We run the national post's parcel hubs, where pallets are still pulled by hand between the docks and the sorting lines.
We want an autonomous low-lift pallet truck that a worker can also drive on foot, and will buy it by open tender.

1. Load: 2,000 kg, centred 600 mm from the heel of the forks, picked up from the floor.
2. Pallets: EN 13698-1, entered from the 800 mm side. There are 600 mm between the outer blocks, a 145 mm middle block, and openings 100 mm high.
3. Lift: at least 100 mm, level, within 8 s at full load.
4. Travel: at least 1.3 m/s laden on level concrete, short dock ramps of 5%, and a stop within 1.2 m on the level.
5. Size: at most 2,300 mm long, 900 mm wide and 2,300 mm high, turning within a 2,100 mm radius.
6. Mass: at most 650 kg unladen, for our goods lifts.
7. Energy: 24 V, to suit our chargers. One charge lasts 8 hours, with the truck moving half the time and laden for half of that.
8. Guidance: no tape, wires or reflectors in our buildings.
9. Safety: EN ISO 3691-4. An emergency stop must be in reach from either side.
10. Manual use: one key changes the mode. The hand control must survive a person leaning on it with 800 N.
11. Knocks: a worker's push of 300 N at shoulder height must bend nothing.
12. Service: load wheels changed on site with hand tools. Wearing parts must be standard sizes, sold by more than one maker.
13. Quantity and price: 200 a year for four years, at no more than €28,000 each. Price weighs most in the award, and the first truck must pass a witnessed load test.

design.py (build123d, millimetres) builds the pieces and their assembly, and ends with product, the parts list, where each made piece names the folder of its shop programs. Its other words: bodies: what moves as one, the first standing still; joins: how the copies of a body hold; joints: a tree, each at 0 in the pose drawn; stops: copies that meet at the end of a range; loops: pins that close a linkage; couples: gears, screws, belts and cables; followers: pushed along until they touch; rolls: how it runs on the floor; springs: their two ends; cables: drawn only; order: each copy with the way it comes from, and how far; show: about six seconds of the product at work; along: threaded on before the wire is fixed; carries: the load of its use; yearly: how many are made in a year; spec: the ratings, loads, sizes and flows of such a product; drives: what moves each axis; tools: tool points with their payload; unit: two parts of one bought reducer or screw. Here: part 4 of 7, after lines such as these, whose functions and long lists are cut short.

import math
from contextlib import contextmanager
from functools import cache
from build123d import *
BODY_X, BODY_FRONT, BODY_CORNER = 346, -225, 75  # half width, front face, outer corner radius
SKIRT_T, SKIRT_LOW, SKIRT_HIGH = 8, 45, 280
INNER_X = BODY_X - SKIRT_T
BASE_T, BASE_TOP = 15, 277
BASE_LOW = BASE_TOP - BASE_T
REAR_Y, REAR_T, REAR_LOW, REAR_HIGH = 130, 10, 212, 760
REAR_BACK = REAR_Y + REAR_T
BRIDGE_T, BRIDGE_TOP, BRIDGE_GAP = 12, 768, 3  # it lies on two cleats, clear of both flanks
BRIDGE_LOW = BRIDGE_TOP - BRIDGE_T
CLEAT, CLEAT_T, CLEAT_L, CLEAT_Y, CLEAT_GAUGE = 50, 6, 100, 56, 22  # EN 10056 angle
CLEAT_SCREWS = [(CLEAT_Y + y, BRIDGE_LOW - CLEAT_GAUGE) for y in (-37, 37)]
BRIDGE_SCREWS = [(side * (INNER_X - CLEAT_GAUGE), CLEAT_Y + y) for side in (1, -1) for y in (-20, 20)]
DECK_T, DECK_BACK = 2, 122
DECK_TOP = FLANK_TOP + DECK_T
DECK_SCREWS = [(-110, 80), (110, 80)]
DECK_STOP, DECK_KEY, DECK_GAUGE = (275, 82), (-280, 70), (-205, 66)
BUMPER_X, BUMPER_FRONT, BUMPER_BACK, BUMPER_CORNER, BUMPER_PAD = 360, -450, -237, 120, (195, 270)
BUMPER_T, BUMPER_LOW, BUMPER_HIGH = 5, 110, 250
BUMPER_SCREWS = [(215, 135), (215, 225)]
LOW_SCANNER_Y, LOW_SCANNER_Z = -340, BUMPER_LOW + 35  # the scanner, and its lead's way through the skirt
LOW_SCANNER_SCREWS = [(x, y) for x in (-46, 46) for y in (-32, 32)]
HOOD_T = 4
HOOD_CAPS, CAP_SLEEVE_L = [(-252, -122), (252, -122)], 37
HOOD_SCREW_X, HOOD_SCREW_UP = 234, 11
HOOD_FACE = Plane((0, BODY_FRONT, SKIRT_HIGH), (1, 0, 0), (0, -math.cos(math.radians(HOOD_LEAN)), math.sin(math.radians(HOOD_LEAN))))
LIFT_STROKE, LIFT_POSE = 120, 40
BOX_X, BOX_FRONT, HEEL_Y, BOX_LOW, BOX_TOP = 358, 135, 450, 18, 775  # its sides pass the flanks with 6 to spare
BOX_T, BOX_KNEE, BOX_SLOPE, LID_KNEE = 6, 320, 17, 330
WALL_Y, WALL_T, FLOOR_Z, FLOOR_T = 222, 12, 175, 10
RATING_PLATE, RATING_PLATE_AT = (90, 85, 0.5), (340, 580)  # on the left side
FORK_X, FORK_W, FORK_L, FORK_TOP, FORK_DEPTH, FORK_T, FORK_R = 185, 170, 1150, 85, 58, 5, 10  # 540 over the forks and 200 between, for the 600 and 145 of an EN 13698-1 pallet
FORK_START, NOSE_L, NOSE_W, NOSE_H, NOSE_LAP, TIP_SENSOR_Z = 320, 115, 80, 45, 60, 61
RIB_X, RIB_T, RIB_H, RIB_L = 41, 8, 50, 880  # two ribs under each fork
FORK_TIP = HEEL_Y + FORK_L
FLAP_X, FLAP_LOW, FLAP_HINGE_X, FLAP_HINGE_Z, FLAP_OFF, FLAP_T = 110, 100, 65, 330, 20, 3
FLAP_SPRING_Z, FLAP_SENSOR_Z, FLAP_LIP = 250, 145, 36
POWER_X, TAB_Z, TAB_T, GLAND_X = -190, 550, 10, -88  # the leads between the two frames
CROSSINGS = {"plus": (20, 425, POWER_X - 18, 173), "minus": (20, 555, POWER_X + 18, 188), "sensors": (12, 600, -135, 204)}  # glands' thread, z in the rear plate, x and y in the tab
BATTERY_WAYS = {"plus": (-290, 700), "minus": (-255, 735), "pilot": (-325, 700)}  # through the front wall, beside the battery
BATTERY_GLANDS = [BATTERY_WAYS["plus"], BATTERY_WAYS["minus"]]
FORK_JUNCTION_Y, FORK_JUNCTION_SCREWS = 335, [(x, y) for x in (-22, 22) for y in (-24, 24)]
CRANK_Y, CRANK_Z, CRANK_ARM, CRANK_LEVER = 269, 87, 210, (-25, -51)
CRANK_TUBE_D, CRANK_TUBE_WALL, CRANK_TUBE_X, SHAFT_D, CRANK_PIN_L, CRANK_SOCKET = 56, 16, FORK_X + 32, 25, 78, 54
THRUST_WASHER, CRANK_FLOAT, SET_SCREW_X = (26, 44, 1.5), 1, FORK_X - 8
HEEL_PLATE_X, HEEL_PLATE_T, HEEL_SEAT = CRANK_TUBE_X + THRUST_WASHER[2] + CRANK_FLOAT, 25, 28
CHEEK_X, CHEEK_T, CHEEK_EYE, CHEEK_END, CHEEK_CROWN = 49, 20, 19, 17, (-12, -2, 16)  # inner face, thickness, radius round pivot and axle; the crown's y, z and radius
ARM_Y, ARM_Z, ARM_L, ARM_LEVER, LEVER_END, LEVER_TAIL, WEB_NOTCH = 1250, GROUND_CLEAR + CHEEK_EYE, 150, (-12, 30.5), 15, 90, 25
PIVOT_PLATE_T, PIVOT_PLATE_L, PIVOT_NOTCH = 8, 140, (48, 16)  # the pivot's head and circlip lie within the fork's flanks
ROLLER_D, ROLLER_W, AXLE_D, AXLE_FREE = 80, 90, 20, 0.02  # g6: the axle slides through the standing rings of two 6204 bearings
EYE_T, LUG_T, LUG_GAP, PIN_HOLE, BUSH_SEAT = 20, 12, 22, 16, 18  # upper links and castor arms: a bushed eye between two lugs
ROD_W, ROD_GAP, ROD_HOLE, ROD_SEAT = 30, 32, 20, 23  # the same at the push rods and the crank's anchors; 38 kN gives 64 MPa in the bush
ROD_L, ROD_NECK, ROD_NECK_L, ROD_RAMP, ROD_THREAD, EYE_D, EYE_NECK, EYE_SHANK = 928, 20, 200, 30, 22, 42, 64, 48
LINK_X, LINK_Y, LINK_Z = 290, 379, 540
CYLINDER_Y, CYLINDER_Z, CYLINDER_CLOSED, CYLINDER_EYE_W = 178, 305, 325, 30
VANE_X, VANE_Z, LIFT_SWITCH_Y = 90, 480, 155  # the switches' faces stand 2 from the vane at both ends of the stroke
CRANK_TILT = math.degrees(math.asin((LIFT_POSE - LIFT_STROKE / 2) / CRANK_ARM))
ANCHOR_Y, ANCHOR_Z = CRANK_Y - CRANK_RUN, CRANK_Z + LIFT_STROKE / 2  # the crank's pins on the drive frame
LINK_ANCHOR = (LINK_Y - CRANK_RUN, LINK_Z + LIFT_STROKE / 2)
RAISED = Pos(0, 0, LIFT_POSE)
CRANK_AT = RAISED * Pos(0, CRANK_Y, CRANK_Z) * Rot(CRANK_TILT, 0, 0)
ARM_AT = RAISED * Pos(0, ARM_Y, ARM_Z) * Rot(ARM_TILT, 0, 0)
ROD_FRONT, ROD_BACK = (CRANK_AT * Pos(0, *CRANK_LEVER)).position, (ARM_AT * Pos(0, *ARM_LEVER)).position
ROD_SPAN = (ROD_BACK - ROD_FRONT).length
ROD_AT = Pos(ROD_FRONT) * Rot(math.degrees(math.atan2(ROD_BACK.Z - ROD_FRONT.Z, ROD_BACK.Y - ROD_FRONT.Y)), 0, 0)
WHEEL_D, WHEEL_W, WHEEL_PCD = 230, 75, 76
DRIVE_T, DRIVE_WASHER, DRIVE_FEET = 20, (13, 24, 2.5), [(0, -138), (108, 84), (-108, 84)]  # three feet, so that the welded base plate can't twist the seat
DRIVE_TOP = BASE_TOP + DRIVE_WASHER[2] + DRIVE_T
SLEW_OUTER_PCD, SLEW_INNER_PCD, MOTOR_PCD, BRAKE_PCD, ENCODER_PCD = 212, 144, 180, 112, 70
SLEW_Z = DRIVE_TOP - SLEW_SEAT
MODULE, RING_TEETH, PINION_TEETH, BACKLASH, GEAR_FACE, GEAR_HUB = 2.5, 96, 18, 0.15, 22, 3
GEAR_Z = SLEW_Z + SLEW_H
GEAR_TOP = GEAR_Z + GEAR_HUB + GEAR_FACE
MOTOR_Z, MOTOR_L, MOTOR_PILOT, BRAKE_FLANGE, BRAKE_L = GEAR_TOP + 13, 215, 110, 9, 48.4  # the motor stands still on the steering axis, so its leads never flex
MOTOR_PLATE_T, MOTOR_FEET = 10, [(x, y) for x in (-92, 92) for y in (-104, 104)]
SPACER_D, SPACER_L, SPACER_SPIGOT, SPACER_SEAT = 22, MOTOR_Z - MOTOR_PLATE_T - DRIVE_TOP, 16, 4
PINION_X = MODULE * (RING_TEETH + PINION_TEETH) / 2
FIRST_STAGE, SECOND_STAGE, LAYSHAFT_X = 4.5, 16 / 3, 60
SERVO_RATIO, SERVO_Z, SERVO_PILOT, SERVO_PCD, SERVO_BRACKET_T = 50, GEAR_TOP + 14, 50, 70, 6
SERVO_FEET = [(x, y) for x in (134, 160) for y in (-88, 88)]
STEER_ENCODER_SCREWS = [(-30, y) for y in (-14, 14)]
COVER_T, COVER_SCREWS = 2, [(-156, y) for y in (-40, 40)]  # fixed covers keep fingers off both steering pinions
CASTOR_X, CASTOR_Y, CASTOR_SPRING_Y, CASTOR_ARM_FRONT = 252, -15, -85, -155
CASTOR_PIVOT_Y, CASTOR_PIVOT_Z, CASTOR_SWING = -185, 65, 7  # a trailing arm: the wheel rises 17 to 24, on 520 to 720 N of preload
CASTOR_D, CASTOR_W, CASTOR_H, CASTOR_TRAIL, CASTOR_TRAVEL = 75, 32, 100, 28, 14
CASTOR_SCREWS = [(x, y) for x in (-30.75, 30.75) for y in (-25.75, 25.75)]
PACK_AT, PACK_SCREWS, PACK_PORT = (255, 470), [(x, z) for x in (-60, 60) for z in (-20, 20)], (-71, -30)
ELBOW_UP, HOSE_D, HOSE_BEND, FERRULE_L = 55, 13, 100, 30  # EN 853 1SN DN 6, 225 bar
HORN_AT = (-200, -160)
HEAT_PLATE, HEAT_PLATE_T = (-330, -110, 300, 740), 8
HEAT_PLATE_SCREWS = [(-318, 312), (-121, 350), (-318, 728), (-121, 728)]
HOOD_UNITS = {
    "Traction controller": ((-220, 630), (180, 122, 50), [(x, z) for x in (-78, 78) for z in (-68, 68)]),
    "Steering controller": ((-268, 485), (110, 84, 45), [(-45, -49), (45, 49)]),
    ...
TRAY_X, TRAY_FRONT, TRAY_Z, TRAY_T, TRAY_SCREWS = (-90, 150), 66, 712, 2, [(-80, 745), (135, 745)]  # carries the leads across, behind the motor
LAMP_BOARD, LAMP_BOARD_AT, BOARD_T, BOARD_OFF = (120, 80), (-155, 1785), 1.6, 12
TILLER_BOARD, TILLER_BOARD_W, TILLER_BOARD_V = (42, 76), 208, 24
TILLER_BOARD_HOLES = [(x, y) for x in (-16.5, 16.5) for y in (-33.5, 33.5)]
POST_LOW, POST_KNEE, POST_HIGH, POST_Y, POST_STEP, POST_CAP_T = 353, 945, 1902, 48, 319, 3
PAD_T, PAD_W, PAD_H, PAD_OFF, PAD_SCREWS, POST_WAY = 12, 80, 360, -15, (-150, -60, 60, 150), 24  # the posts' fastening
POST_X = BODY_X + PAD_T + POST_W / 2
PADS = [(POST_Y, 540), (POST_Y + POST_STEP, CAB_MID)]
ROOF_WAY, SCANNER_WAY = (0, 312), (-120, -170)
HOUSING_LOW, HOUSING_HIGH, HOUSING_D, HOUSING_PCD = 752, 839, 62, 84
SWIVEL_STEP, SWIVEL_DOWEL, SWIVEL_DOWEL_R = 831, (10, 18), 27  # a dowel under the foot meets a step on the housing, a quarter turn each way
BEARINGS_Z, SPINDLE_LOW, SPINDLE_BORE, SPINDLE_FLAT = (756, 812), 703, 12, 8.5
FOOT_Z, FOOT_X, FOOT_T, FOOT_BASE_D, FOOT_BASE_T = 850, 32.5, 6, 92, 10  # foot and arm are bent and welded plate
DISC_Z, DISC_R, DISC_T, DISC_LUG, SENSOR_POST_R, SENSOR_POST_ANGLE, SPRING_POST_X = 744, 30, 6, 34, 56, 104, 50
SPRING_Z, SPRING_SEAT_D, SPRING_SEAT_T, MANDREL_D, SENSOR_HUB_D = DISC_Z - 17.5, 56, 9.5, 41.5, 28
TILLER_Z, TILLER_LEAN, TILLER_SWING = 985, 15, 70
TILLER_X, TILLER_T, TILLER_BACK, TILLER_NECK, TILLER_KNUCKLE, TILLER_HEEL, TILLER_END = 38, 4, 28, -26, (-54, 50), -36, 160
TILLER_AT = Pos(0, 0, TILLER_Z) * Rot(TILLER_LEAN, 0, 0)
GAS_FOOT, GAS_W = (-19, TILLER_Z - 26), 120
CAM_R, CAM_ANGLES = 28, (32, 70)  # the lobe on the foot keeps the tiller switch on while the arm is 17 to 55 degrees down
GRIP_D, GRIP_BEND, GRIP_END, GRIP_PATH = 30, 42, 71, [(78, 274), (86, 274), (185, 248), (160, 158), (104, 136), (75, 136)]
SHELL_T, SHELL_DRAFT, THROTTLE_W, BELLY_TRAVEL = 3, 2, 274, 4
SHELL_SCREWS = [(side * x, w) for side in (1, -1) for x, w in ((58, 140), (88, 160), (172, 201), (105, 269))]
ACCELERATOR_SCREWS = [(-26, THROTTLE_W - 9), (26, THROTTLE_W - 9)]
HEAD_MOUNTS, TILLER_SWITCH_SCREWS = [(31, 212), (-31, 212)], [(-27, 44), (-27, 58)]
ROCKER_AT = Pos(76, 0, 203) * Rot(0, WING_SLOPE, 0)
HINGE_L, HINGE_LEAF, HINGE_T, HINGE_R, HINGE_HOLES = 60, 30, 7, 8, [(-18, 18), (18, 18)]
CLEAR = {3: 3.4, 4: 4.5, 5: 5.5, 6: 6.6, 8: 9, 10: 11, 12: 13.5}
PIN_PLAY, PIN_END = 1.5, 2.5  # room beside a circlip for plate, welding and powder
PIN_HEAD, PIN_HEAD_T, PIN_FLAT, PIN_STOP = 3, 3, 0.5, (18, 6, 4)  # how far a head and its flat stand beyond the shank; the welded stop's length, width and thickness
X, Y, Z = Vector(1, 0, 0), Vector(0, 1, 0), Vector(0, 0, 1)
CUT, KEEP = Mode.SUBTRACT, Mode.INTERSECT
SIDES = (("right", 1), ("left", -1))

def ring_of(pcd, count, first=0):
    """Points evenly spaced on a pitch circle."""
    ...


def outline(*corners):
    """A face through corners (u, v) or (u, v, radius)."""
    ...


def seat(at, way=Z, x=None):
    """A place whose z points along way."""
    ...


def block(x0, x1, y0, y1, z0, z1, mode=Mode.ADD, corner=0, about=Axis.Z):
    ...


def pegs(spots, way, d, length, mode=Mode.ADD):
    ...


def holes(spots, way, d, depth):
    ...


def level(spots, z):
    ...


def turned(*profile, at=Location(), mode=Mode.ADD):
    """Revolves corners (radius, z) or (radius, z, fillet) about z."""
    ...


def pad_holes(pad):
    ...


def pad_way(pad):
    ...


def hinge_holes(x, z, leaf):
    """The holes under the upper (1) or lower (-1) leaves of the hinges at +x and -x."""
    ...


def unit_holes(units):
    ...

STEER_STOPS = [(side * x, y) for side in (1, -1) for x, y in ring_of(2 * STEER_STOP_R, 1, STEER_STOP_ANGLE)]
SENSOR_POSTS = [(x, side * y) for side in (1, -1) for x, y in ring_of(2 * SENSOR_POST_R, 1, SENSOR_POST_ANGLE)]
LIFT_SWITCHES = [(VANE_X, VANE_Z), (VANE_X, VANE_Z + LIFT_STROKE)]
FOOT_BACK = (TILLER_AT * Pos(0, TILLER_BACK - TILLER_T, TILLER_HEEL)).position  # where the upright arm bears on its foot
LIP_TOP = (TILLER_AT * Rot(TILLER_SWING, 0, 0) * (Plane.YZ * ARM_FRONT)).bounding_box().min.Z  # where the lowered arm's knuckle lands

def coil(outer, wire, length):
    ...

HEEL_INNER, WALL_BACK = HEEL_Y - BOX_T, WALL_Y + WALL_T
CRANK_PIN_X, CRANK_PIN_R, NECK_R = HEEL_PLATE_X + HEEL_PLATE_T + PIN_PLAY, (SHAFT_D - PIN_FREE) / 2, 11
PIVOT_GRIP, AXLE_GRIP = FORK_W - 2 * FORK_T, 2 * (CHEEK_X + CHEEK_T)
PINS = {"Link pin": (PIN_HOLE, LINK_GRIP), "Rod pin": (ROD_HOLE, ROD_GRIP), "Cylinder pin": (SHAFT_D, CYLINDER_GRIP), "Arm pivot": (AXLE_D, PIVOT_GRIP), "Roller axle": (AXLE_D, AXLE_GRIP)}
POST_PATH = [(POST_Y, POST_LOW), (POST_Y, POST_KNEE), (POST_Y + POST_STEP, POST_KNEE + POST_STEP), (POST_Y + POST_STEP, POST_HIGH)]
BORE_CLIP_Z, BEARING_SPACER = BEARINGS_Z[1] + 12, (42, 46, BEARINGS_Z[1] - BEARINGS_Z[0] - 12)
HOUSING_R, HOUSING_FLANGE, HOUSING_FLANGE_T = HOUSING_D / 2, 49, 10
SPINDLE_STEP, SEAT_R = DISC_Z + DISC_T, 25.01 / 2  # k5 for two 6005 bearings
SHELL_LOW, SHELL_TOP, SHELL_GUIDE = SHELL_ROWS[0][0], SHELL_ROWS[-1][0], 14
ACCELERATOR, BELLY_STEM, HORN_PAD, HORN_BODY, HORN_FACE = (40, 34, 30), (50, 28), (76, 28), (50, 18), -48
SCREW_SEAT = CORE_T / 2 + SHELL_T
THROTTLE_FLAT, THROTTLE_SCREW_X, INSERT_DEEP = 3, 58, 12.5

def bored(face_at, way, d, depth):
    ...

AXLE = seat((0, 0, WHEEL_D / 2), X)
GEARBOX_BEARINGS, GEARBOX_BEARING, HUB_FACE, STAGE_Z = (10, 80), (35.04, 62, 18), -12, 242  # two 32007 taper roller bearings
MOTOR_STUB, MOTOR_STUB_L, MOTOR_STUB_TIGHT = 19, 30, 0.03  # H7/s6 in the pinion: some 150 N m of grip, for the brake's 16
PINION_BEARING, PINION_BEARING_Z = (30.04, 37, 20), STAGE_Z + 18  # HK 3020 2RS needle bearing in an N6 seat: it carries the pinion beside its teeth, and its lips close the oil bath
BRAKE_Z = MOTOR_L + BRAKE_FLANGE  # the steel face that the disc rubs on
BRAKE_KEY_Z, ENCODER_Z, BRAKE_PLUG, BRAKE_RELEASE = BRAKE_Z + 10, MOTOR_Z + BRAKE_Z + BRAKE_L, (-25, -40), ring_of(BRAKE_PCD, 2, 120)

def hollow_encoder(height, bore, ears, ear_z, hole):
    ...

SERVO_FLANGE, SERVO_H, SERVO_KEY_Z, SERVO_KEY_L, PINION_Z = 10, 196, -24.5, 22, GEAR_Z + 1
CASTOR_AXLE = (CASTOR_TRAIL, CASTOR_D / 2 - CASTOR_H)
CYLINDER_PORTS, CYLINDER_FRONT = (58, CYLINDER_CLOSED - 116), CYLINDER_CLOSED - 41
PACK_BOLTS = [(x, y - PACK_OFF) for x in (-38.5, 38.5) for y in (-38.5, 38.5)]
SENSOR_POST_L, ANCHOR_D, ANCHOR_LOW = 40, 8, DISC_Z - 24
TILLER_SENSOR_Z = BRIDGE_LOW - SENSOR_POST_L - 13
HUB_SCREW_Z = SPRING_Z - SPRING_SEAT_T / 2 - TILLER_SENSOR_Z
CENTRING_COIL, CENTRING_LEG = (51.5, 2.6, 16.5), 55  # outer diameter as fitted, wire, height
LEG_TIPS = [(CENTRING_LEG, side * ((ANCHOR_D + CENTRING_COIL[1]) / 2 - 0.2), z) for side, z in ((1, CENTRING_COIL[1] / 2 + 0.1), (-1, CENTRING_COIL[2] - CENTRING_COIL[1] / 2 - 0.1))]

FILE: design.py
@cache
def make_tiller_sensor():
    with BuildPart() as case:
        add(hollow_encoder(13, SENSOR_HUB_D + 0.1, SENSOR_POSTS, 9, CLEAR[5]))
        pegs([(-26, 0, 6)], -X, 10, 12)
    return case.part


@cache
def make_sensor_hub(shaft, flat, outer, length, screw_z=0):
    """Slides onto a shaft with a flat toward -x, on which a set screw may bear."""
    with BuildPart() as hub:
        with BuildSketch():
            Circle(outer / 2)
            add(Face(Wire.make_circle(shaft / 2 + 0.03)) & outline((-flat - 0.03, -12), (12, -12), (12, 12), (-flat - 0.03, 12)), mode=CUT)
        extrude(amount=length)
        if screw_z:
            holes([(0, 0, screw_z)], -X, 4, outer)
    return hub.part


@cache
def make_spring_anchor(reach):
    """Screws up into z > 0, and hangs between the centring spring's legs."""
    with BuildPart() as post:
        turned((0, -reach), (ANCHOR_D / 2 - 1, -reach), (ANCHOR_D / 2, 1 - reach), (ANCHOR_D / 2, 0), (2.5, 0), (2.5, 6), (0, 6))
        holes([(0, 0, -reach)], Z, 3, 3)  # hexagon socket
    return post.part


@cache
def make_centring_spring():
    """Its crossed legs pinch both anchors, so it holds the tiller straight with its whole preload, and is wound up by a turn either way."""
    outer, wire, _ = CENTRING_COIL
    with BuildPart() as spring:
        add(coil(*CENTRING_COIL))
        pegs(LEG_TIPS, -X, wire, CENTRING_LEG - outer / 2 + wire)
    return spring.part


GAS_TOP = (TILLER_AT * Pos(0, 0, GAS_W)).position
GAS_SPAN = (GAS_TOP - Vector(0, *GAS_FOOT)).length


def gas_eye(z, way):
    pegs([(-3, 0, z)], X, 14, 6)
    block(-3, 3, -5, 5, z, z + way * 16)
    bored((-3, 0, z), X, 8.1, 6)


@cache
def make_gas_tube():
    with BuildPart() as tube_:
        turned((0, 16), (7.5, 16, 3), (7.5, 86, 1.5), (3.1, 86), (3.1, 22), (0, 22))
        gas_eye(0, 1)
    return tube_.part


@cache
def make_gas_rod():
    with BuildPart() as rod:
        pegs([(0, 0, 16)], Z, 6, 62)
        gas_eye(0, 1)
    return rod.part


@cache
def make_tiller_switch():
    """Its nose, on the arm's axis, stands 1 from the lobe on the foot's cheek; at both ends of the arm's swing no metal is within 3.7, and it is surely off beyond 3."""
    (x, low), (_, high) = TILLER_SWITCH_SCREWS
    back = TILLER_BACK - TILLER_T
    with BuildPart() as switch:
        block(x - 5.5, x + 5.5, -4, back, low - 6, high + 6, corner=3)
        block(x - 5.5, x + 2.5, -4, 4, CAM_R + 1, low)
        holes([(x, back, w) for x, w in TILLER_SWITCH_SCREWS], -Y, 3, 8)
    return switch.part


PLUNGER_AT, PLUNGER_TRAVEL = (12, BELLY_STEM[1] / 2), BELLY_TRAVEL + 1


@cache
def make_accelerator():
    a, b, c = [size / 2 for size in ACCELERATOR]
    with BuildPart() as case:
        block(-a, a, -b, b, -c, c, corner=2)
        (x, w), _ = ACCELERATOR_SCREWS
        block(x - 4, 4 - x, b - 2, b, w - THROTTLE_W - 4, w - THROTTLE_W + 4, corner=3, about=Axis.Y)
        holes([(x, b, w - THROTTLE_W) for x, w in ACCELERATOR_SCREWS], -Y, 3.2, 2)
        bored((-a, 0, 0), X, 8.1, 2 * a)
        bored((-6, 0, 0), X, 20.2, 12)
        bored((*PLUNGER_AT, c), -Z, 3.1, 2)
        bored((*PLUNGER_AT, c - 2), -Z, 4.1, 1 + PLUNGER_TRAVEL)
    return case.part


@cache
def make_accelerator_plunger():
    """The belly switch's plunger, under the belly button's flange."""
    low, top = ACCELERATOR[2] / 2 - 3, SHELL_TOP - SHELL_GUIDE - 3 - THROTTLE_W
    with BuildPart() as plunger:
        turned((0, low), (2, low), (2, low + 1), (1.5, low + 1), (1.5, top, 0.5), (0, top), at=Pos(*PLUNGER_AT))
    return plunger.part


@cache
def make_accelerator_shaft():
    end = GRIP_END - 3  # inside the butterflies, short of the handles
    with BuildPart() as shaft:
        pegs([(-end, 0, 0)], X, 8, 2 * end)
        pegs([(-5.9, 0, 0)], X, 20, 11.8)
        for side in (1, -1):
            block(side * 46, side * end, -5, 5, -5, -THROTTLE_FLAT, CUT)
    return shaft.part


@cache
def make_horn_button():
    with BuildPart() as button:
        block(-HORN_PAD[0] / 2, HORN_PAD[0] / 2, HORN_FACE - 5, HORN_FACE + 0.5, -HORN_PAD[1] / 2, HORN_PAD[1] / 2, corner=5, about=Axis.Y)
        fillet(button.faces().sort_by(Axis.Y)[0].edges(), 2)
        block(-HORN_BODY[0] / 2, HORN_BODY[0] / 2, HORN_FACE, HORN_FACE + 17, -HORN_BODY[1] / 2, HORN_BODY[1] / 2)
        with BuildSketch(Plane.YZ):  # barbs behind the wall
            add(outline(*[(HORN_FACE + v, side * (HORN_BODY[1] / 2 + out)) for side, v, out in ((1, 5, 0.6), (1, 9, 0), (-1, 9, 0), (-1, 5, 0.6))]))
        extrude(amount=8, both=True)
    return button.part


@cache
def make_rocker():
    with BuildPart() as rocker:
        block(-15, 15, -8, 8, -20, 0.1)
        block(-17, 17, -8, 8, -5.5, -3.4)
        with BuildSketch(Plane.XZ):
            add(outline((-17, 0.1), (17, 0.1), (16, 6, 2), (0, 3.5), (-16, 6, 2)))
        extrude(amount=9, both=True)
    return rocker.part


# ================================================================ where each copy stands, in the order of assembly
# Every screw, set screw, stud and plain nut goes in with medium threadlocker
PLACES, BODIES, JOINS, ORDER = {}, {"frame": []}, [], []
OPEN_STEPS = [ORDER]
HERE = Location()
WRAPPED = {"Bush 16": (PIN_HOLE, BUSH_SEAT, EYE_T), "Rod bush": (ROD_HOLE, ROD_SEAT, ROD_W), "Bush 25": (SHAFT_D, HEEL_SEAT, HEEL_PLATE_T)}  # ISO 3547: bore, seat, length


def place(piece, body, spots):
    """Places copies of a piece on a body, and gives their names."""
    names = []
    for spot in [spots] if isinstance(spots, Location) else spots:
        PLACES.setdefault(piece, []).append(spot)
        names.append(f"{piece}-{len(PLACES[piece])}")
    BODIES.setdefault(body, []).extend(names)
    return names


def put(names, way=None, travel=0, path=None):
    move = {"path": [[round(v, 3) for v in leg] for leg in path]} if path else {"from": [round(v, 6) for v in way], "travel": travel} if travel else {}
    OPEN_STEPS[-1].append({"put": names, **move})
    return names


def fit(piece, body, spots, way=None, travel=0, path=None):
    return put(place(piece, body, spots), way, travel, path)


@contextmanager
def group(name, way=None, travel=0, path=None):
    OPEN_STEPS.append([])
    yield
    steps = OPEN_STEPS.pop()
    OPEN_STEPS[-1].append({"group": name, "steps": steps})
    put(["@" + name], way, travel, path)


def join(how, firsts, *seconds):
    JOINS.extend([a, b, how] for a in firsts for names in seconds for b in names)
    return firsts


def axis_of(location):
    return Plane(location).z_dir


def along_z(piece, body, spots, travel):
    """Copies that go in along their own z."""
    return fit(piece, body, spots, axis_of(spots[0]), travel)


def screws(kind, d, length, body, spots, way):
    return fit(f"{kind} screw M{d}x{length}", body, [seat(spot, way) for spot in spots], Vector(way), length + 2)


def on_xz(spots, y):
    return [(x, y, z) for x, z in spots]


def bushes(piece, body, owner, middle, half):
    """A flanged bush pressed into each end of a bore along x."""
    for side in (1, -1):
        join("press", along_z(piece, body, [seat(middle + X * side * half, X * side)], 24), owner)


def eye_bush(body, owner, middle, piece="Bush 16"):
    """A wrapped bush as long as its eye is wide."""
    length = WRAPPED[piece][2]
    join("press", along_z(piece, body, [seat(middle - X * length / 2, X)], length + 4), owner)


def clinch(d, body, sheet, spots, way):
    """Nuts pressed into a sheet; their bodies stand on the face that looks along way."""
    join("press", along_z(f"Clinch nut M{d}", body, [seat(spot, way) for spot in spots], 10), sheet)


def line_way(body, plate, spots, way):
    join("press", along_z("Cable sleeve", body, [seat(spot, way) for spot in spots], 25), plate)


def pin_joint(body, lugs, middle, side, toward, way_out, piece="Link pin"):
    """Welds a stop beside the hole, on the lug at that side. Gives the step that later slides the pin in, with its shim and circlip; all three reach the joint along way_out."""
    size, grip = PINS[piece]
    head = seat(middle + X * side * grip / 2, X * -side, toward.normalized())
    join("weld", fit("Pin stop", body, head * Pos(size / 2 + PIN_FLAT + 0.3, 0, 0), X * side, 10), [lugs[side < 0]])

    def close():
        name = fit(piece, body, head, path=[X * side * (grip + 8), *way_out])
        fit(f"Pin shim {size}", body, head * Pos(0, 0, grip), path=[X * -side * 7, *way_out])
        join("snap", fit(f"Circlip {size}", body, seat(middle - X * side * (grip / 2 + PIN_PLAY + 0.05), X * -side), path=[X * -side * 5, *way_out]), name)
    return close


def axle(piece, body, owner, middle, side, size, grip):
    name = join("press", fit(piece, body, seat(middle, X), X * side, grip + 12), owner)
    for end in (1, -1):
        join("snap", fit(f"Circlip {size}", body, seat(middle + X * end * (grip / 2 + PIN_PLAY / 2 + 0.05), X * end), X * end, 8), name)


def lugs_at(at, gap=LUG_GAP):
    return [Pos(side * (gap + LUG_T) / 2, 0, 0) * at for side in (1, -1)]


def inductive(body, face, way, nut):
    """An M12 switch in a tapped hole: its face, the way to its tail, and how far along its lock nut bears."""
    name = fit("Inductive switch", body, seat(face, way), way, 50)
    fit("Thin nut M12", body, seat(Vector(face) + way * nut, way), way, 48 - nut)
    return name


def panel_part(piece, body, at, deep, nut, sheet):
    name = along_z(piece, body, [at], deep + 2)
    fit(nut, body, at * Pos(0, 0, -sheet) * Rot(180, 0, 0), -axis_of(at), deep + 2)
    return name


def stop_button(at, number, sheet):
    put(place("Stop button", "frame", at) + place("Stop button head", f"stop {number}", at), axis_of(at), 15)
    fit("Stop button nut", "frame", at * Pos(0, 0, -sheet - 6), -axis_of(at), 14)
    fit("Stop button contacts", "frame", at, -axis_of(at), 10)


def hinges(name, fixed, moving, sheet, t, x, y, z, leaf):
    """Screws two hinges to a lid or flap; gives the step that then hangs it."""
    clinch(6, moving, sheet, on_xz(hinge_holes(x, z, leaf), y - t), -Y)
    for side in (1, -1):
        at = seat((side * x, y + HINGE_R, z), Y, X * -leaf)
        put(place(f"{name} hinge leaf", fixed, at) + place(f"{name} hinge wing", moving, at), Y, 20)
    screws("Sunk", 6, 14, moving, on_xz(hinge_holes(x, z, leaf), y + HINGE_T), Y)
    return lambda: screws("Sunk", 6, 14, fixed, on_xz(hinge_holes(x, z, -leaf), y + HINGE_T), Y)


def raised(x, y, z):
    return Vector(x, y, z + LIFT_POSE)


# ---- 1. the drive frame, MIG welded, with the hangers on jig bars; its bushes are pressed in after coating
skirt = fit("Skirt", "frame", HERE)
base = join("weld", fit("Base plate", "frame", Pos(0, 0, BASE_LOW), Y, 380), skirt)
rear = join("weld", fit("Rear plate", "frame", Pos(0, REAR_BACK, 0), Y, 30), skirt, base)
HANGERS = [Pos(side * FORK_X, ANCHOR_Y, ANCHOR_Z) for _, side in SIDES]
CASTOR_PIVOTS = [Pos(side * CASTOR_X, CASTOR_PIVOT_Y, CASTOR_PIVOT_Z) for _, side in SIDES]
hangers = join("weld", fit("Hanger", "frame", HANGERS, -Z, 230), base)
castor_hangers = join("weld", fit("Castor hanger", "frame", CASTOR_PIVOTS, -Z, 80), skirt)
join("weld", fit("Spring guide", "frame", [Pos(side * CASTOR_X, CASTOR_SPRING_Y, CASTOR_H + LUG_T + CASTOR_TRAVEL) for _, side in SIDES], -Z, 230), base)
CYLINDER_LUG_X = (CYLINDER_EYE_W + 1 + LUG_T) / 2
lugs = join("weld", fit("Cylinder foot", "frame", [Pos(side * CYLINDER_LUG_X, CYLINDER_Y, CYLINDER_Z) for _, side in SIDES], Y, 20), rear)
foot_pin = pin_joint("frame", lugs, Vector(0, CYLINDER_Y, CYLINDER_Z), 1, -Z, [Y * 40], "Cylinder pin")
link_pins, rod_pins, closing_pins = {}, {}, []
for _, side in SIDES:
    anchor = Vector(side * LINK_X, *LINK_ANCHOR)
    lugs = join("weld", fit("Front link lug", "frame", lugs_at(Pos(anchor)), Y, 20), rear)
    link_pins[side] = pin_joint("frame", lugs, anchor, -side, -Z, [Z * 60])
HOOD_SCREWS = [Location(HOOD_FACE) * Pos(side * HOOD_SCREW_X, HOOD_SCREW_UP, 0) for _, side in SIDES]
join("weld", fit("Hood tab", "frame", [at * Pos(0, 0, -HOOD_T) for at in HOOD_SCREWS], Z, 30), skirt)
for names, spots, piece in ((hangers, HANGERS, "Rod bush"), (castor_hangers, CASTOR_PIVOTS, "Bush 16")):
    for name, at in zip(names, spots):
        eye_bush("frame", [name], at.position, piece)
join("press", fit("Stop dowel", "frame", [Pos(x, y, BASE_TOP - 35) for x, y in STEER_STOPS], Z, 40), base)
line_way("frame", base, [(*SCANNER_WAY, BASE_TOP)], Z)
line_way("frame", skirt, [(0, BODY_FRONT + SKIRT_T, LOW_SCANNER_Z)], Y)

# ---- 2. bumper and posts, screwed from inside
with group("bumper", -Y, 200):
    band = fit("Bumper band", "frame", HERE)
    floor = join("weld", fit("Bumper floor", "frame", Pos(0, 0, BUMPER_LOW), -Z, 20), band)
    join("weld", fit("Scanner guard", "frame", Pos(0, LOW_SCANNER_Y, 0), -Z, 20), floor)
    join("weld", fit("Bumper pad", "frame", [Pos(0, (BODY_FRONT + BUMPER_BACK) / 2, 0) * Rot(0, 0, turn) for turn in (0, 180)], Y, 20), band)
    fit("Low scanner", "frame", Pos(0, LOW_SCANNER_Y, BUMPER_LOW + BUMPER_T), Z, 180)
    screws("Cap", 5, 10, "frame", [(x, LOW_SCANNER_Y + y, BUMPER_LOW + BUMPER_T + 4) for x, y in LOW_SCANNER_SCREWS], Z)
for name, side in SIDES:
    screws("Cap", 10, 18, "frame", [(side * x, BODY_FRONT + SKIRT_T, z) for x, z in BUMPER_SCREWS], Y)
    with group(f"{name} post", X * side, 40):
        post = fit(f"{name.title()} post", "frame", Pos(side * POST_X, 0, 0))
        join("weld", fit("Post pad", "frame", [Pos(side * (BODY_X + PAD_T / 2), *pad) for pad in PADS], X * -side, 20), post)
        join("weld", fit("Post cap", "frame", Pos(side * POST_X, *POST_PATH[-1]), Z, 20), post)
        join("weld", fit("Post cap", "frame", Pos(side * POST_X, POST_Y, POST_LOW - POST_CAP_T), -Z, 20), post)
    screws("Cap", 10, 20, "frame", [(side * INNER_X, *spot) for spot in pad_holes(0)], X * -side)
    line_way("frame", skirt, [(side * INNER_X, *pad_way(0))], X * -side)

# ---- 3. drive and steering
fit("Drive washer", "frame", [Pos(x, y, BASE_TOP) for x, y in DRIVE_FEET], Z, 20)
fit("Drive plate", "frame", Pos(0, 0, DRIVE_TOP - DRIVE_T), Z, 560)
screws("Cap", 12, 35, "frame", level(DRIVE_FEET, DRIVE_TOP), Z)
put(place("Slewing ring outer", "frame", Pos(0, 0, SLEW_Z)) + place("Slewing ring inner", "steer", Pos(0, 0, SLEW_Z)), Z, 560)
screws("Cap", 8, 30, "frame", level(ring_of(SLEW_OUTER_PCD, 8, 22.5), GEAR_Z - 9), Z)
with group("wheel gear", -Z, 260):
    put(place("Gearcase", "steer", HERE) + place("Layshaft", "layshaft", Pos(LAYSHAFT_X, 0, 0)) + place("Wheel shaft", "wheel", AXLE)
        + place("Gearbox bearing", "steer", [AXLE * Pos(0, 0, x) for x in GEARBOX_BEARINGS]) + place("Wheel shaft lip seal", "steer", AXLE * Pos(0, 0, 1))
        + place("Pinion needle bearing", "steer", Pos(0, 0, PINION_BEARING_Z)))
    put(place("Drive rim", "wheel", AXLE) + place("Drive tyre", "wheel", AXLE), -X, 170)
    screws("Cap", 10, 20, "wheel", [(AXLE * Pos(x, y, HUB_FACE - 10)).position for x, y in ring_of(WHEEL_PCD, 5)], -X)
fit("Ring gear", "steer", Pos(0, 0, GEAR_Z), Z, 530)
screws("Cap", 8, 60, "steer", level(ring_of(SLEW_INNER_PCD, 6), GEAR_TOP - 9), Z)
fit("Motor spacer", "frame", [Pos(x, y, DRIVE_TOP + SPACER_L / 2) for x, y in MOTOR_FEET], Z, 60)
fit("Motor plate", "frame", Pos(0, 0, MOTOR_Z - MOTOR_PLATE_T), Z, 500)
screws("Cap", 10, 75, "frame", level(MOTOR_FEET, MOTOR_Z), Z)
MOTOR_AT, BRAKE_AT = Pos(0, 0, MOTOR_Z), Pos(0, 0, MOTOR_Z + BRAKE_Z)
with group("traction motor", Z, 550):
    put(place("Traction motor", "frame", MOTOR_AT) + place("Motor winding", "frame", MOTOR_AT) + place("Motor rotor", "rotor", MOTOR_AT)
        + place("Motor bearing", "frame", [MOTOR_AT * Pos(0, 0, z) for z in (2, MOTOR_L - 22)]))
    join("press", fit("Gearbox pinion", "rotor", HERE, -Z, MOTOR_STUB_L + 5), ["Motor rotor-1"])  # on the bench, with the shaft's bare tail on the anvil, so no bearing takes the force
    join("press", fit("Brake key", "rotor", MOTOR_AT * seat((0, 6.5, BRAKE_KEY_Z), Y, Z), Y, 80), ["Motor rotor-1"])
    put(place("Brake", "frame", BRAKE_AT) + place("Brake flange", "frame", BRAKE_AT) + place("Brake plate", "frame", BRAKE_AT) + place("Brake disc", "rotor", BRAKE_AT), Z, 80)
    screws("Cap", 6, 70, "frame", level(ring_of(BRAKE_PCD, 3, -90), ENCODER_Z), Z)
    put(place("Motor encoder", "frame", Pos(0, 0, ENCODER_Z)) + place("Motor encoder hub", "rotor", Pos(0, 0, ENCODER_Z + 0.5)), Z, 30)
    screws("Cap", 4, 10, "frame", level(ring_of(ENCODER_PCD, 2), ENCODER_Z + 4), Z)
screws("Cap", 8, 20, "frame", level(ring_of(MOTOR_PCD, 4, 45), MOTOR_Z + 12), Z)
SERVO_AT, PINION_AT = Pos(PINION_X, 0, SERVO_Z), Pos(PINION_X, 0, PINION_Z) * Rot(0, 0, 180 / PINION_TEETH)
with group("steering drive", Z, 550):
    bracket = fit("Servo bracket", "frame", HERE)
    join("weld", fit("Pinion cover", "frame", HERE, -Z, 60), bracket)
    put(place("Steering servo", "frame", SERVO_AT) + place("Servo shaft", "pinion", SERVO_AT), Z, 45)
    screws("Cap", 5, 16, "frame", [(PINION_X + x, y, SERVO_Z + SERVO_FLANGE) for x, y in ring_of(SERVO_PCD, 4, 45)], Z)
    key = SERVO_AT * Rot(0, 0, 180 / PINION_TEETH) * seat((5, 0, SERVO_KEY_Z), X, Z)
    join("press", fit("Pinion key", "pinion", key, path=[axis_of(key) * 10, -Z * 60]), ["Servo shaft-1"])  # from below, inside the cover
    fit("Pinion", "pinion", PINION_AT, -Z, 60)
    fit("Pinion washer", "pinion", Pos(PINION_X, 0, PINION_Z - 2), -Z, 30)
    screws("Cap", 5, 10, "pinion", [(PINION_X, 0, PINION_Z - 2)], -Z)
screws("Cap", 8, 20, "frame", level(SERVO_FEET, DRIVE_TOP + SERVO_BRACKET_T), Z)
STEER_ENCODER_AT = Pos(-PINION_X, 0, DRIVE_TOP)
put(place("Steering encoder", "frame", STEER_ENCODER_AT) + place("Steering encoder pinion", "encoder pinion", STEER_ENCODER_AT * Rot(0, 0, 180 / PINION_TEETH)), Z, 550)
screws("Cap", 5, 10, "frame", [(x - PINION_X, y, DRIVE_TOP + 4) for x, y in STEER_ENCODER_SCREWS], Z)

# ---- 4. sprung castors
for (name, side), pivot in zip(SIDES, CASTOR_PIVOTS):
    x, arm = side * CASTOR_X, f"{name} castor arm"
    top = Pos(x, CASTOR_Y, CASTOR_H)
    fit("Castor spring", "frame", Pos(x, CASTOR_SPRING_Y, CASTOR_H + LUG_T), -Z, 220)
    with group(arm, -Z, 130):
        plate = fit("Castor arm", arm, top)
        lugs = join("weld", fit("Castor lug", arm, lugs_at(pivot), -Z, 20), plate)
        pin = pin_joint(arm, lugs, pivot.position, -side, Z, [-Z * 40])
        put(place("Castor plate", arm, top) + place("Castor fork", f"{name} castor", top) + place("Castor wheel", f"{name} castor wheel", top * seat((0, *CASTOR_AXLE), X)), -Z, 20)
        screws("Button", 8, 14, arm, [(x + a, CASTOR_Y + b, CASTOR_H - 3) for a, b in CASTOR_SCREWS], -Z)
    pin()
    fit("Guide bolt", "frame", Pos(x, CASTOR_SPRING_Y, BASE_TOP), Z, 205)
    fit("Lock nut M12", "frame", seat((x, CASTOR_SPRING_Y, CASTOR_H), -Z), -Z, 60)

# ---- 5. the cylinder, then the fork frame with its linkage
CYLINDER_AT, RAM_TOP = Pos(0, CYLINDER_Y, CYLINDER_Z), raised(0, CYLINDER_Y, CYLINDER_Z + CYLINDER_CLOSED)
with group("cylinder", Y, 90):
    put(place("Cylinder barrel", "barrel", CYLINDER_AT) + place("Cylinder rod", "ram", RAISED * CYLINDER_AT))
    ELBOW_AT = CYLINDER_AT * seat((0, -42, CYLINDER_PORTS[0]), -Y) * Rot(0, 0, ELBOW_UP)
    along_z("Oil elbow", "barrel", [ELBOW_AT], 14)
    along_z("Breather", "barrel", [CYLINDER_AT * seat((0, -42, CYLINDER_PORTS[1]), -Y)], 14)
foot_pin()
LINKS_AT = [RAISED * Pos(side * LINK_X, LINK_Y, LINK_Z) * Rot(CRANK_TILT, 0, 0) for _, side in SIDES]
for (name, side), at in zip(SIDES, LINKS_AT):
    with group(f"{name} link", Y, 60):
        bar = fit("Upper link", f"{name} link", at)
        for end in (0, -CRANK_ARM):
            eye_bush(f"{name} link", bar, (at * Pos(0, end, 0)).position)
    link_pins[side]()
for x, z in LIFT_SWITCHES:
    inductive("frame", (x, LIFT_SWITCH_Y, z), -Y, LIFT_SWITCH_Y - REAR_Y)

with group("fork frame", Y, 300):
    heel = fit("Heel wall", "forks", RAISED * Pos(0, HEEL_Y, 0))
    forks, pivots = [], []
    for name, side in SIDES:
        with group(f"{name} fork", -Z, 80):
            forks.append(fit("Fork", "forks", RAISED * Pos(side * FORK_X, 0, 0)))
            join("weld", fit("Fork nose", "forks", RAISED * Pos(side * FORK_X, 0, 0), -Z, 20), forks[-1])
            ribs = [Pos(raised(side * FORK_X + x, FORK_START, FORK_TOP - FORK_T - RIB_H / 2)) for x in (RIB_X, -RIB_X)]
            join("weld", fit("Fork rib", "forks", ribs, -Z, 60), forks[-1])
            plates = [Pos(raised(side * FORK_X + end * (PIVOT_GRIP - PIVOT_PLATE_T) / 2, ARM_Y, ARM_Z)) for end in (1, -1)]
            lugs = join("weld", fit("Pivot plate", "forks", plates, -Z, 60), forks[-1])
            pivots.append(pin_joint("forks", lugs, raised(side * FORK_X, ARM_Y, ARM_Z), side, Y, [], "Arm pivot"))
        join("weld", forks[-1], heel)
    heel_plates = [join("weld", fit("Heel plate", "forks", RAISED * Pos(side * (HEEL_PLATE_X + HEEL_PLATE_T / 2), 0, 0), -Y, 150), heel, fork) for (_, side), fork in zip(SIDES, forks)]
    gussets = [join("weld", fit("Heel gusset", "forks", RAISED * Pos(side * (FORK_X - RIB_X), 0, 0), -Y, 150), heel, fork) for (_, side), fork in zip(SIDES, forks)]
    for (_, side), at in zip(SIDES, LINKS_AT):
        lugs = join("weld", fit("Rear link lug", "forks", lugs_at(Pos(at.position)), -Y, 130), heel)
        closing_pins.append(pin_joint("forks", lugs, at.position, -side, -Z, [Z * 60, X * -side * 70, Z * 200]))
    floor = join("weld", fit("Box floor", "forks", RAISED * Pos(0, 0, FLOOR_Z), -Y, 230), heel, *heel_plates, *gussets)
    wall = join("weld", fit("Front wall", "forks", RAISED * Pos(0, WALL_BACK, 0), -Y, 30), floor)
    lugs = join("weld", fit("Cylinder head lug", "forks", [Pos(RAM_TOP + X * side * CYLINDER_LUG_X) for _, side in SIDES], -Y, 30), wall)
    head_pin = pin_joint("forks", lugs, RAM_TOP, 1, Y, [-Y * 90, Z * 120], "Cylinder pin")
    join("weld", fit("Switch vane", "forks", RAISED * Pos(VANE_X, WALL_Y, VANE_Z), -Y, 80), wall)
    join("weld", fit("Cable tab", "forks", RAISED * Pos(0, 0, TAB_Z), -Y, 80), wall)
    box_sides = [join("weld", fit("Box side", "forks", RAISED * Pos(side * (BOX_X - BOX_T / 2), 0, 0), X * side, 20), heel, floor, wall) for _, side in SIDES]
    join("weld", fit("Box top", "forks", RAISED, Z, 150), wall, *box_sides)
    join("weld", fit("Flap rail", "forks", RAISED * Pos(0, HEEL_Y + FLAP_OFF, 0), Y, 20), heel)
    join("glue", along_z("Rating plate", "forks", [seat(raised(-BOX_X, *RATING_PLATE_AT), -X)], 10), box_sides[1])
    line_way("forks", wall, [raised(*spot) for spot in on_xz([BATTERY_WAYS["pilot"]], WALL_BACK)], Y)
    fit("Gland M20", "forks", [seat(raised(*spot), Y) for spot in on_xz(BATTERY_GLANDS, WALL_BACK)], path=[Y * 40, X * 40, Z * 200])
    for d, _, x, y in CROSSINGS.values():
        way = -Z if d == 20 else Z  # toward the loop that hangs free
        along_z(f"Gland M{d}", "forks", [seat(raised(x, y, TAB_Z + TAB_T / 2) + way * TAB_T / 2, way)], 12)
    for (_, side), plate in zip(SIDES, heel_plates):
        eye_bush("forks", plate, raised(side * (HEEL_PLATE_X + HEEL_PLATE_T / 2), CRANK_Y, CRANK_Z), "Bush 25")
    with group("crank", -Y, 260):
        crank = fit("Crank tube", "crank", CRANK_AT)
        for _, side in SIDES:
            lugs = [join("weld", fit("Crank plate", "crank", at, X * side, 70), crank)[0] for at in lugs_at(Pos(side * FORK_X, 0, 0) * CRANK_AT, ROD_GAP)[::-side]][::-side]
            rod_pins[side] = pin_joint("crank", lugs, ROD_FRONT + X * side * FORK_X, -side, Z, [-Z * 60], "Rod pin")
            closing_pins.append(pin_joint("crank", lugs, Vector(side * FORK_X, ANCHOR_Y, ANCHOR_Z), side, Z, [-Z * 20, Y * 20, -Z * 110], "Rod pin"))
    for _, side in SIDES:
        fit("Thrust washer", "crank", CRANK_AT * seat((side * CRANK_TUBE_X, 0, 0), X * side), -Z, 80)
        fit("Crank pin", "crank", CRANK_AT * seat((side * CRANK_PIN_X, 0, 0), X * -side), path=[X * side * (CRANK_PIN_L + 2), -Z * 90])
        along_z("Stop screw", "crank", [CRANK_AT * seat((side * SET_SCREW_X, 0, -NECK_R - 16), -Z)], 20)
    for (name, side), pivot in zip(SIDES, pivots):
        over, arm, rod, roller = Pos(side * FORK_X, 0, 0), f"{name} wheel arm", f"{name} rod", f"{name} load wheel"
        wheel_at, to_wheel = over * ARM_AT * seat((0, ARM_L, 0), X), Plane(ARM_AT).y_dir
        with group(f"{name} wheel arm and rod", -Z, 120):
            hub = fit("Arm hub", arm, over * ARM_AT)
            lugs = [join("weld", fit("Arm lever", arm, at, X * end, 70), hub)[0] for end, at in zip((1, -1), lugs_at(over * ARM_AT, ROD_GAP))]
            pin = pin_joint(arm, lugs, ROD_BACK + X * side * FORK_X, side, to_wheel, [Z * 40], "Rod pin")
            cheeks = [join("weld", fit("Arm cheek", arm, Pos(end * (CHEEK_X + CHEEK_T / 2), 0, 0) * over * ARM_AT, X * end, 35), hub)[0] for end in (1, -1)]
            wheel_axle = pin_joint(arm, cheeks, wheel_at.position, side, -to_wheel, [], "Roller axle")
            join("weld", fit("Arm web", arm, over * ARM_AT, to_wheel, 160), hub, cheeks, lugs)
            for end, cheek in zip((1, -1), cheeks):
                join("press", along_z("Bush 20", arm, [seat((over * ARM_AT).position + X * end * (CHEEK_X + CHEEK_T), X * end)], 24), [cheek])
            with group(roller, -Z, 90):
                core = put(place("Roller core", roller, wheel_at) + place("Roller tyre", roller, wheel_at))[:1]
                fit("Roller spacer", arm, wheel_at * Pos(0, 0, 14 - ROLLER_W / 2), X, 80)
                for end in (1, -1):
                    at = seat(wheel_at.position + X * end * (ROLLER_W / 2 - 14), X * end)
                    join("press", put(place("Bearing 6204 outer", roller, at) + place("Bearing 6204 inner", arm, at), X * end, 18)[:1], core)
            fit("Roller shim", arm, [seat(wheel_at.position + X * end * ROLLER_W / 2, X * end) for end in (1, -1)], -Z, 60)
            wheel_axle()
            with group(rod, -axis_of(ROD_AT * seat((0, 0, 0), Y)), 70):
                run = axis_of(ROD_AT * seat((0, 0, 0), Y))
                eye_bush(rod, fit("Push rod", rod, over * ROD_AT * Pos(0, ROD_SPAN, 0)), ROD_BACK + X * side * FORK_X, "Rod bush")
                with group(f"{name} adjusting eye", -run, EYE_SHANK + 4):
                    eye_bush(rod, fit("Rod eye", rod, over * ROD_AT * seat((0, 0, 0), Y)), ROD_FRONT + X * side * FORK_X, "Rod bush")
                    fit("Rod nut", rod, over * ROD_AT * seat((0, ROD_SPAN - ROD_L, 0), -Y), run, EYE_SHANK)
            pin()
        pivot()
        rod_pins[side]()
        tip = raised(side * FORK_X, FORK_TIP, TIP_SENSOR_Z)
        fit("Tip sensor", "forks", seat(tip, -Y), Y, 55)
        fit("Tip sensor nut", "forks", seat(tip - Y * FORK_T, -Y), -Y, 50)
    inductive("forks", raised(0, HEEL_Y + 1, FLAP_SENSOR_Z), -Y, BOX_T + 1)
    fit("Fork junction", "forks", seat(raised(0, FORK_JUNCTION_Y, FLOOR_Z), -Z, -X), -Z, 160)
    screws("Cap", 5, 10, "forks", [raised(x, FORK_JUNCTION_Y + y, FLOOR_Z - 4) for x, y in FORK_JUNCTION_SCREWS], -Z)
    fit("Flap spring", "forks", seat(raised(0, HEEL_Y, FLAP_SPRING_Z), Y), Y, 30)
    with group("flap", Y, 40):
        flap = fit("Flap", "flap", RAISED * Pos(0, HEEL_Y + FLAP_OFF, 0))
        hang = hinges("Flap", "forks", "flap", flap, FLAP_T, FLAP_HINGE_X, HEEL_Y + FLAP_OFF, FLAP_HINGE_Z + LIFT_POSE, -1)
    hang()
    along_z("Flap screw", "forks", [seat(raised(0, HEEL_Y, FLAP_SPRING_Z), Y)], 35)
for pin in [*closing_pins, head_pin]:
    pin()

# ---- 6. power pack and controllers
for d, z, _, _ in CROSSINGS.values():
    along_z(f"Gland M{d}", "frame", [seat((GLAND_X, REAR_Y, z), -Y)], 12)
PACK = Pos(PACK_AT[0], REAR_Y, PACK_AT[1])
with group("power pack", Z, 520):
    fit("Valve block", "frame", PACK)
    for piece, side in (("Pump motor", 1), ("Oil tank", -1)):
        fit(piece, "frame", PACK, Z * side, 110)
        screws("Cap", 5, 16, "frame", [(PACK * Pos(x, y, side * 31)).position for x, y in PACK_BOLTS], Z * side)
screws("Cap", 8, 20, "frame", [(PACK_AT[0] + x, REAR_Y - 10, PACK_AT[1] + z) for x, z in PACK_SCREWS], -Y)
UNITS_AT = {name: seat((x, REAR_Y - HEAT_PLATE_T, z), -Y) for name, ((x, z), _, _) in HOOD_UNITS.items()}
with group("controllers", Z, 520):
    fit("Heat plate", "frame", Pos(0, REAR_Y, 0))
    for name in HOOD_UNITS:
        fit(name, "frame", UNITS_AT[name], -Y, 80)
    screws("Cap", 5, 10, "frame", on_xz(unit_holes(HOOD_UNITS), REAR_Y - HEAT_PLATE_T - 4), -Y)
screws("Cap", 6, 16, "frame", on_xz(HEAT_PLATE_SCREWS, REAR_Y - HEAT_PLATE_T), -Y)
fit("Encoder cover", "frame", HERE, Z, 550)  # after the heat plate, whose lower inner screw goes in over the encoder, and after the encoder's lead
screws("Cap", 5, 10, "frame", level(COVER_SCREWS, DRIVE_TOP + COVER_T), Z)
with group("cable tray", Z, 60):
    tray = fit("Cable tray", "frame", HERE)
    for x, inward in zip(TRAY_X, (X, -X)):
        join("clamp", fit("Edge strip", "frame", seat((x, (TRAY_FRONT + REAR_Y) / 2, TRAY_Z), Z, inward), -inward, 10), tray)
screws("Cap", 6, 12, "frame", on_xz(TRAY_SCREWS, REAR_Y - TRAY_T), -Y)
fit("Horn", "frame", Pos(*HORN_AT, BASE_TOP), Z, 60)
screws("Cap", 8, 14, "frame", [(*HORN_AT, BASE_TOP + 4)], Z)

# ---- 7. bridge, deck and tiller
GAS_AT = seat((0, *GAS_FOOT), GAS_TOP - Vector(0, *GAS_FOOT))
UP, BACK = Plane(TILLER_AT).z_dir, Plane(TILLER_AT).y_dir
in_arm = lambda x, v, w: (TILLER_AT * Pos(x, v, w)).position
for _, side in SIDES:
    fit("Bridge cleat", "frame", seat((side * INNER_X, CLEAT_Y, BRIDGE_LOW), Y * -side, X * -side), Z, 110)
    screws("Cap", 8, 14, "frame", [(side * (INNER_X - CLEAT_T), *spot) for spot in CLEAT_SCREWS], X * -side)
with group("bridge", Z, 130):
    bridge = fit("Bridge", "frame", HERE)
    join("glue", fit("Hood buffer", "frame", [Pos(x, y, BRIDGE_TOP) for x, y in HOOD_CAPS], Z, 10), bridge)  # they carry the hood's top
    fit("Deck pillar", "frame", [Pos(x, y, BRIDGE_TOP) for x, y in DECK_SCREWS], Z, 45)
    fit("Sensor pillar", "frame", [seat((x, y, BRIDGE_LOW), -Z) for x, y in SENSOR_POSTS], -Z, 10)
    fit("Long spring anchor", "frame", Pos(SPRING_POST_X, 0, BRIDGE_LOW), -Z, 10)
    with group("tiller housing", Z, 70):
        housing = fit("Tiller housing", "frame", HERE)
        for z in BEARINGS_Z:
            join("press", put(place("Bearing 6005 outer", "frame", Pos(0, 0, z)) + place("Bearing 6005 inner", "swivel", Pos(0, 0, z)), Z, HOUSING_HIGH - z + 2)[:1], housing)
            if z == BEARINGS_Z[0]:
                fit("Bearing spacer", "frame", Pos(0, 0, z + 12), Z, 70)
        join("snap", fit("Bore circlip", "frame", Pos(0, 0, BORE_CLIP_Z + 0.05), Z, 10), housing)
    screws("Cap", 6, 20, "frame", level(ring_of(HOUSING_PCD, 4, 45), BRIDGE_TOP + HOUSING_FLANGE_T), Z)
    with group("deck", Z, 90):
        fit("Deck", "frame", HERE)
        stop_button(Pos(*DECK_STOP, DECK_TOP), 1, DECK_T)
        panel_part("Key switch", "frame", Pos(*DECK_KEY, DECK_TOP), 40, "Key switch nut", DECK_T)
        panel_part("Battery gauge", "frame", Pos(*DECK_GAUGE, DECK_TOP), 36, "Gauge ring", DECK_T)
    screws("Button", 6, 12, "frame", level(DECK_SCREWS, DECK_TOP), Z)
    join("press", fit("Collar", "frame", Pos(0, 0, DECK_TOP), Z, 30), housing)
    with group("tiller", Z, 150):
        spindle = fit("Tiller spindle", "swivel", HERE)
        disc = join("weld", fit("Foot base", "swivel", Pos(0, 0, FOOT_Z - FOOT_BASE_T), Z, 20), spindle)
        foot = join("weld", fit("Tiller foot", "swivel", HERE, Z, 20), disc)
        join("weld", fit("Foot back", "swivel", Pos(0, FOOT_BACK.Y, 0), Y, 30), foot, disc)
        lip = join("weld", fit("Foot lip", "swivel", Pos(0, 0, LIP_TOP - 8), -Y, 30), foot)
        join("weld", fit("Lip brace", "swivel", Pos(0, -FOOT_X, LIP_TOP - 8), -Y, 35), foot, lip)
        join("press", fit("Swivel dowel", "swivel", Pos(0, -SWIVEL_DOWEL_R, FOOT_Z - SWIVEL_DOWEL[1]), -Z, 20), disc)
        bushes("Tiller bush", "swivel", foot, Vector(0, 0, TILLER_Z), FOOT_X)
        put(place("Gas spring rod", "gas rod", GAS_AT) + place("Gas spring tube", "gas tube", GAS_AT * seat((0, 0, GAS_SPAN), -Z)), Z, 70)
        fit("Short sleeve", "swivel", [seat((side * 3.25, *GAS_FOOT), X * side) for _, side in SIDES], -Y, 50)
        join("press", fit("Short dowel", "swivel", seat((-FOOT_X, *GAS_FOOT), X), X, 70), foot)
        with group("tiller arm", UP, 200):
            arm = fit("Tiller arm", "tiller", TILLER_AT)
            join("weld", fit("Handle core", "tiller", TILLER_AT, UP, 40), arm)
            join("weld", fit("Arm front", "tiller", TILLER_AT, -BACK, 60), arm)
            fit("Tiller switch", "tiller", TILLER_AT, -UP, 100)
            screws("Cap", 3, 10, "tiller", [in_arm(x, TILLER_BACK, w) for x, w in TILLER_SWITCH_SCREWS], BACK)
        axle("Tiller pin", "tiller", arm, Vector(0, 0, TILLER_Z), 1, 16, 2 * TILLER_X)
        fit("Long sleeve", "tiller", [seat(GAS_TOP + X * side * 3.25, X * side) for _, side in SIDES], path=[-BACK * 14, UP * 110])
        join("press", fit("Long dowel", "tiller", seat(GAS_TOP - X * 37.5, X), X, 80), arm)
        with group("tiller head", BACK, 80):
            THROTTLE_AT = TILLER_AT * Pos(0, 0, THROTTLE_W)
            fit("Rear shell", "tiller", TILLER_AT)
            TILLER_BOARD_AT = TILLER_AT * seat((0, TILLER_BOARD_V, TILLER_BOARD_W), -Y)
            fit("Tiller board", "tiller", TILLER_BOARD_AT, -BACK, 40)
            fit("Board screw", "tiller", [TILLER_BOARD_AT * Pos(x, y, BOARD_T) for x, y in TILLER_BOARD_HOLES], -BACK, 30)
            with group("throttle", -BACK, 70):
                put(place("Accelerator", "tiller", THROTTLE_AT) + place("Accelerator shaft", "throttle", THROTTLE_AT) + place("Accelerator plunger", "plunger", THROTTLE_AT))
                for name, side in SIDES:
                    under = lambda deep: [THROTTLE_AT * seat((side * THROTTLE_SCREW_X, 0, -deep), -Z)]
                    with group(f"{name} throttle", X * side, 40):
                        butterfly = fit(f"{name.title()} throttle", "throttle", THROTTLE_AT)
                        join("press", along_z("Throttle insert", "throttle", under(INSERT_DEEP), 20), butterfly)  # set with heat
                    along_z("Hub screw", "throttle", under(THROTTLE_FLAT + 6), 22)
            fit("Board screw", "tiller", [seat(in_arm(x, ACCELERATOR[1] / 2 - 2, w), -BACK) for x, w in ACCELERATOR_SCREWS], -BACK, 50)
            fit("Rocker", "tiller", [TILLER_AT * Rot(0, 0, turn) * ROCKER_AT for turn in (0, 180)], -BACK, 20)
            with group("belly button", -BACK, 50):
                fit("Belly button", "belly", TILLER_AT)
                fit("Belly spring", "tiller", THROTTLE_AT * Pos(0, 0, ACCELERATOR[2] / 2), -UP, 35)
        fit("Button screw M5x10", "tiller", [seat(in_arm(x, SCREW_SEAT, w), BACK) for x, w in HEAD_MOUNTS], BACK, 45)
        with group("front shell", -BACK, 50):
            front = fit("Front shell", "tiller", TILLER_AT)
            join("snap", fit("Horn button", "tiller", THROTTLE_AT, -BACK, 22), front)
        fit("Shell screw", "tiller", [seat(in_arm(x, SCREW_SEAT, w), BACK) for x, w in SHELL_SCREWS], BACK, 55)
    join("press", ["Bearing 6005 inner-1", "Bearing 6005 inner-2"], spindle)
    join("snap", fit("Circlip 25", "swivel", Pos(0, 0, BEARINGS_Z[0] - 1.25), -Z, 50), spindle)
    with group("centring disc", -Z, 45):
        disc = fit("Centring disc", "swivel", Pos(0, 0, DISC_Z))
        join("glue", fit("Friction ring", "swivel", Pos(0, 0, SPINDLE_STEP), Z, 10), disc)
        fit("Short spring anchor", "swivel", Pos(DISC_LUG, 0, DISC_Z), -Z, 10)
    fit("Centring spring", "frame", Pos(0, 0, SPRING_Z), -Z, 45)
    fit("Spring seat", "swivel", Pos(0, 0, SPRING_Z), -Z, 45)
    put(place("Tiller sensor hub", "swivel", Pos(0, 0, TILLER_SENSOR_Z)) + place("Tiller sensor", "frame", Pos(0, 0, TILLER_SENSOR_Z)), -Z, 48)
    along_z("Seat screw", "swivel", [seat((-SPINDLE_FLAT - 12, 0, TILLER_SENSOR_Z + HUB_SCREW_Z), -X)], 21)
    screws("Cap", 5, 10, "frame", level(SENSOR_POSTS, TILLER_SENSOR_Z + 9), -Z)
along_z("Bridge washer", "frame", [seat(spot, -Z) for spot in level(BRIDGE_SCREWS, BRIDGE_LOW - CLEAT_T)], 30)
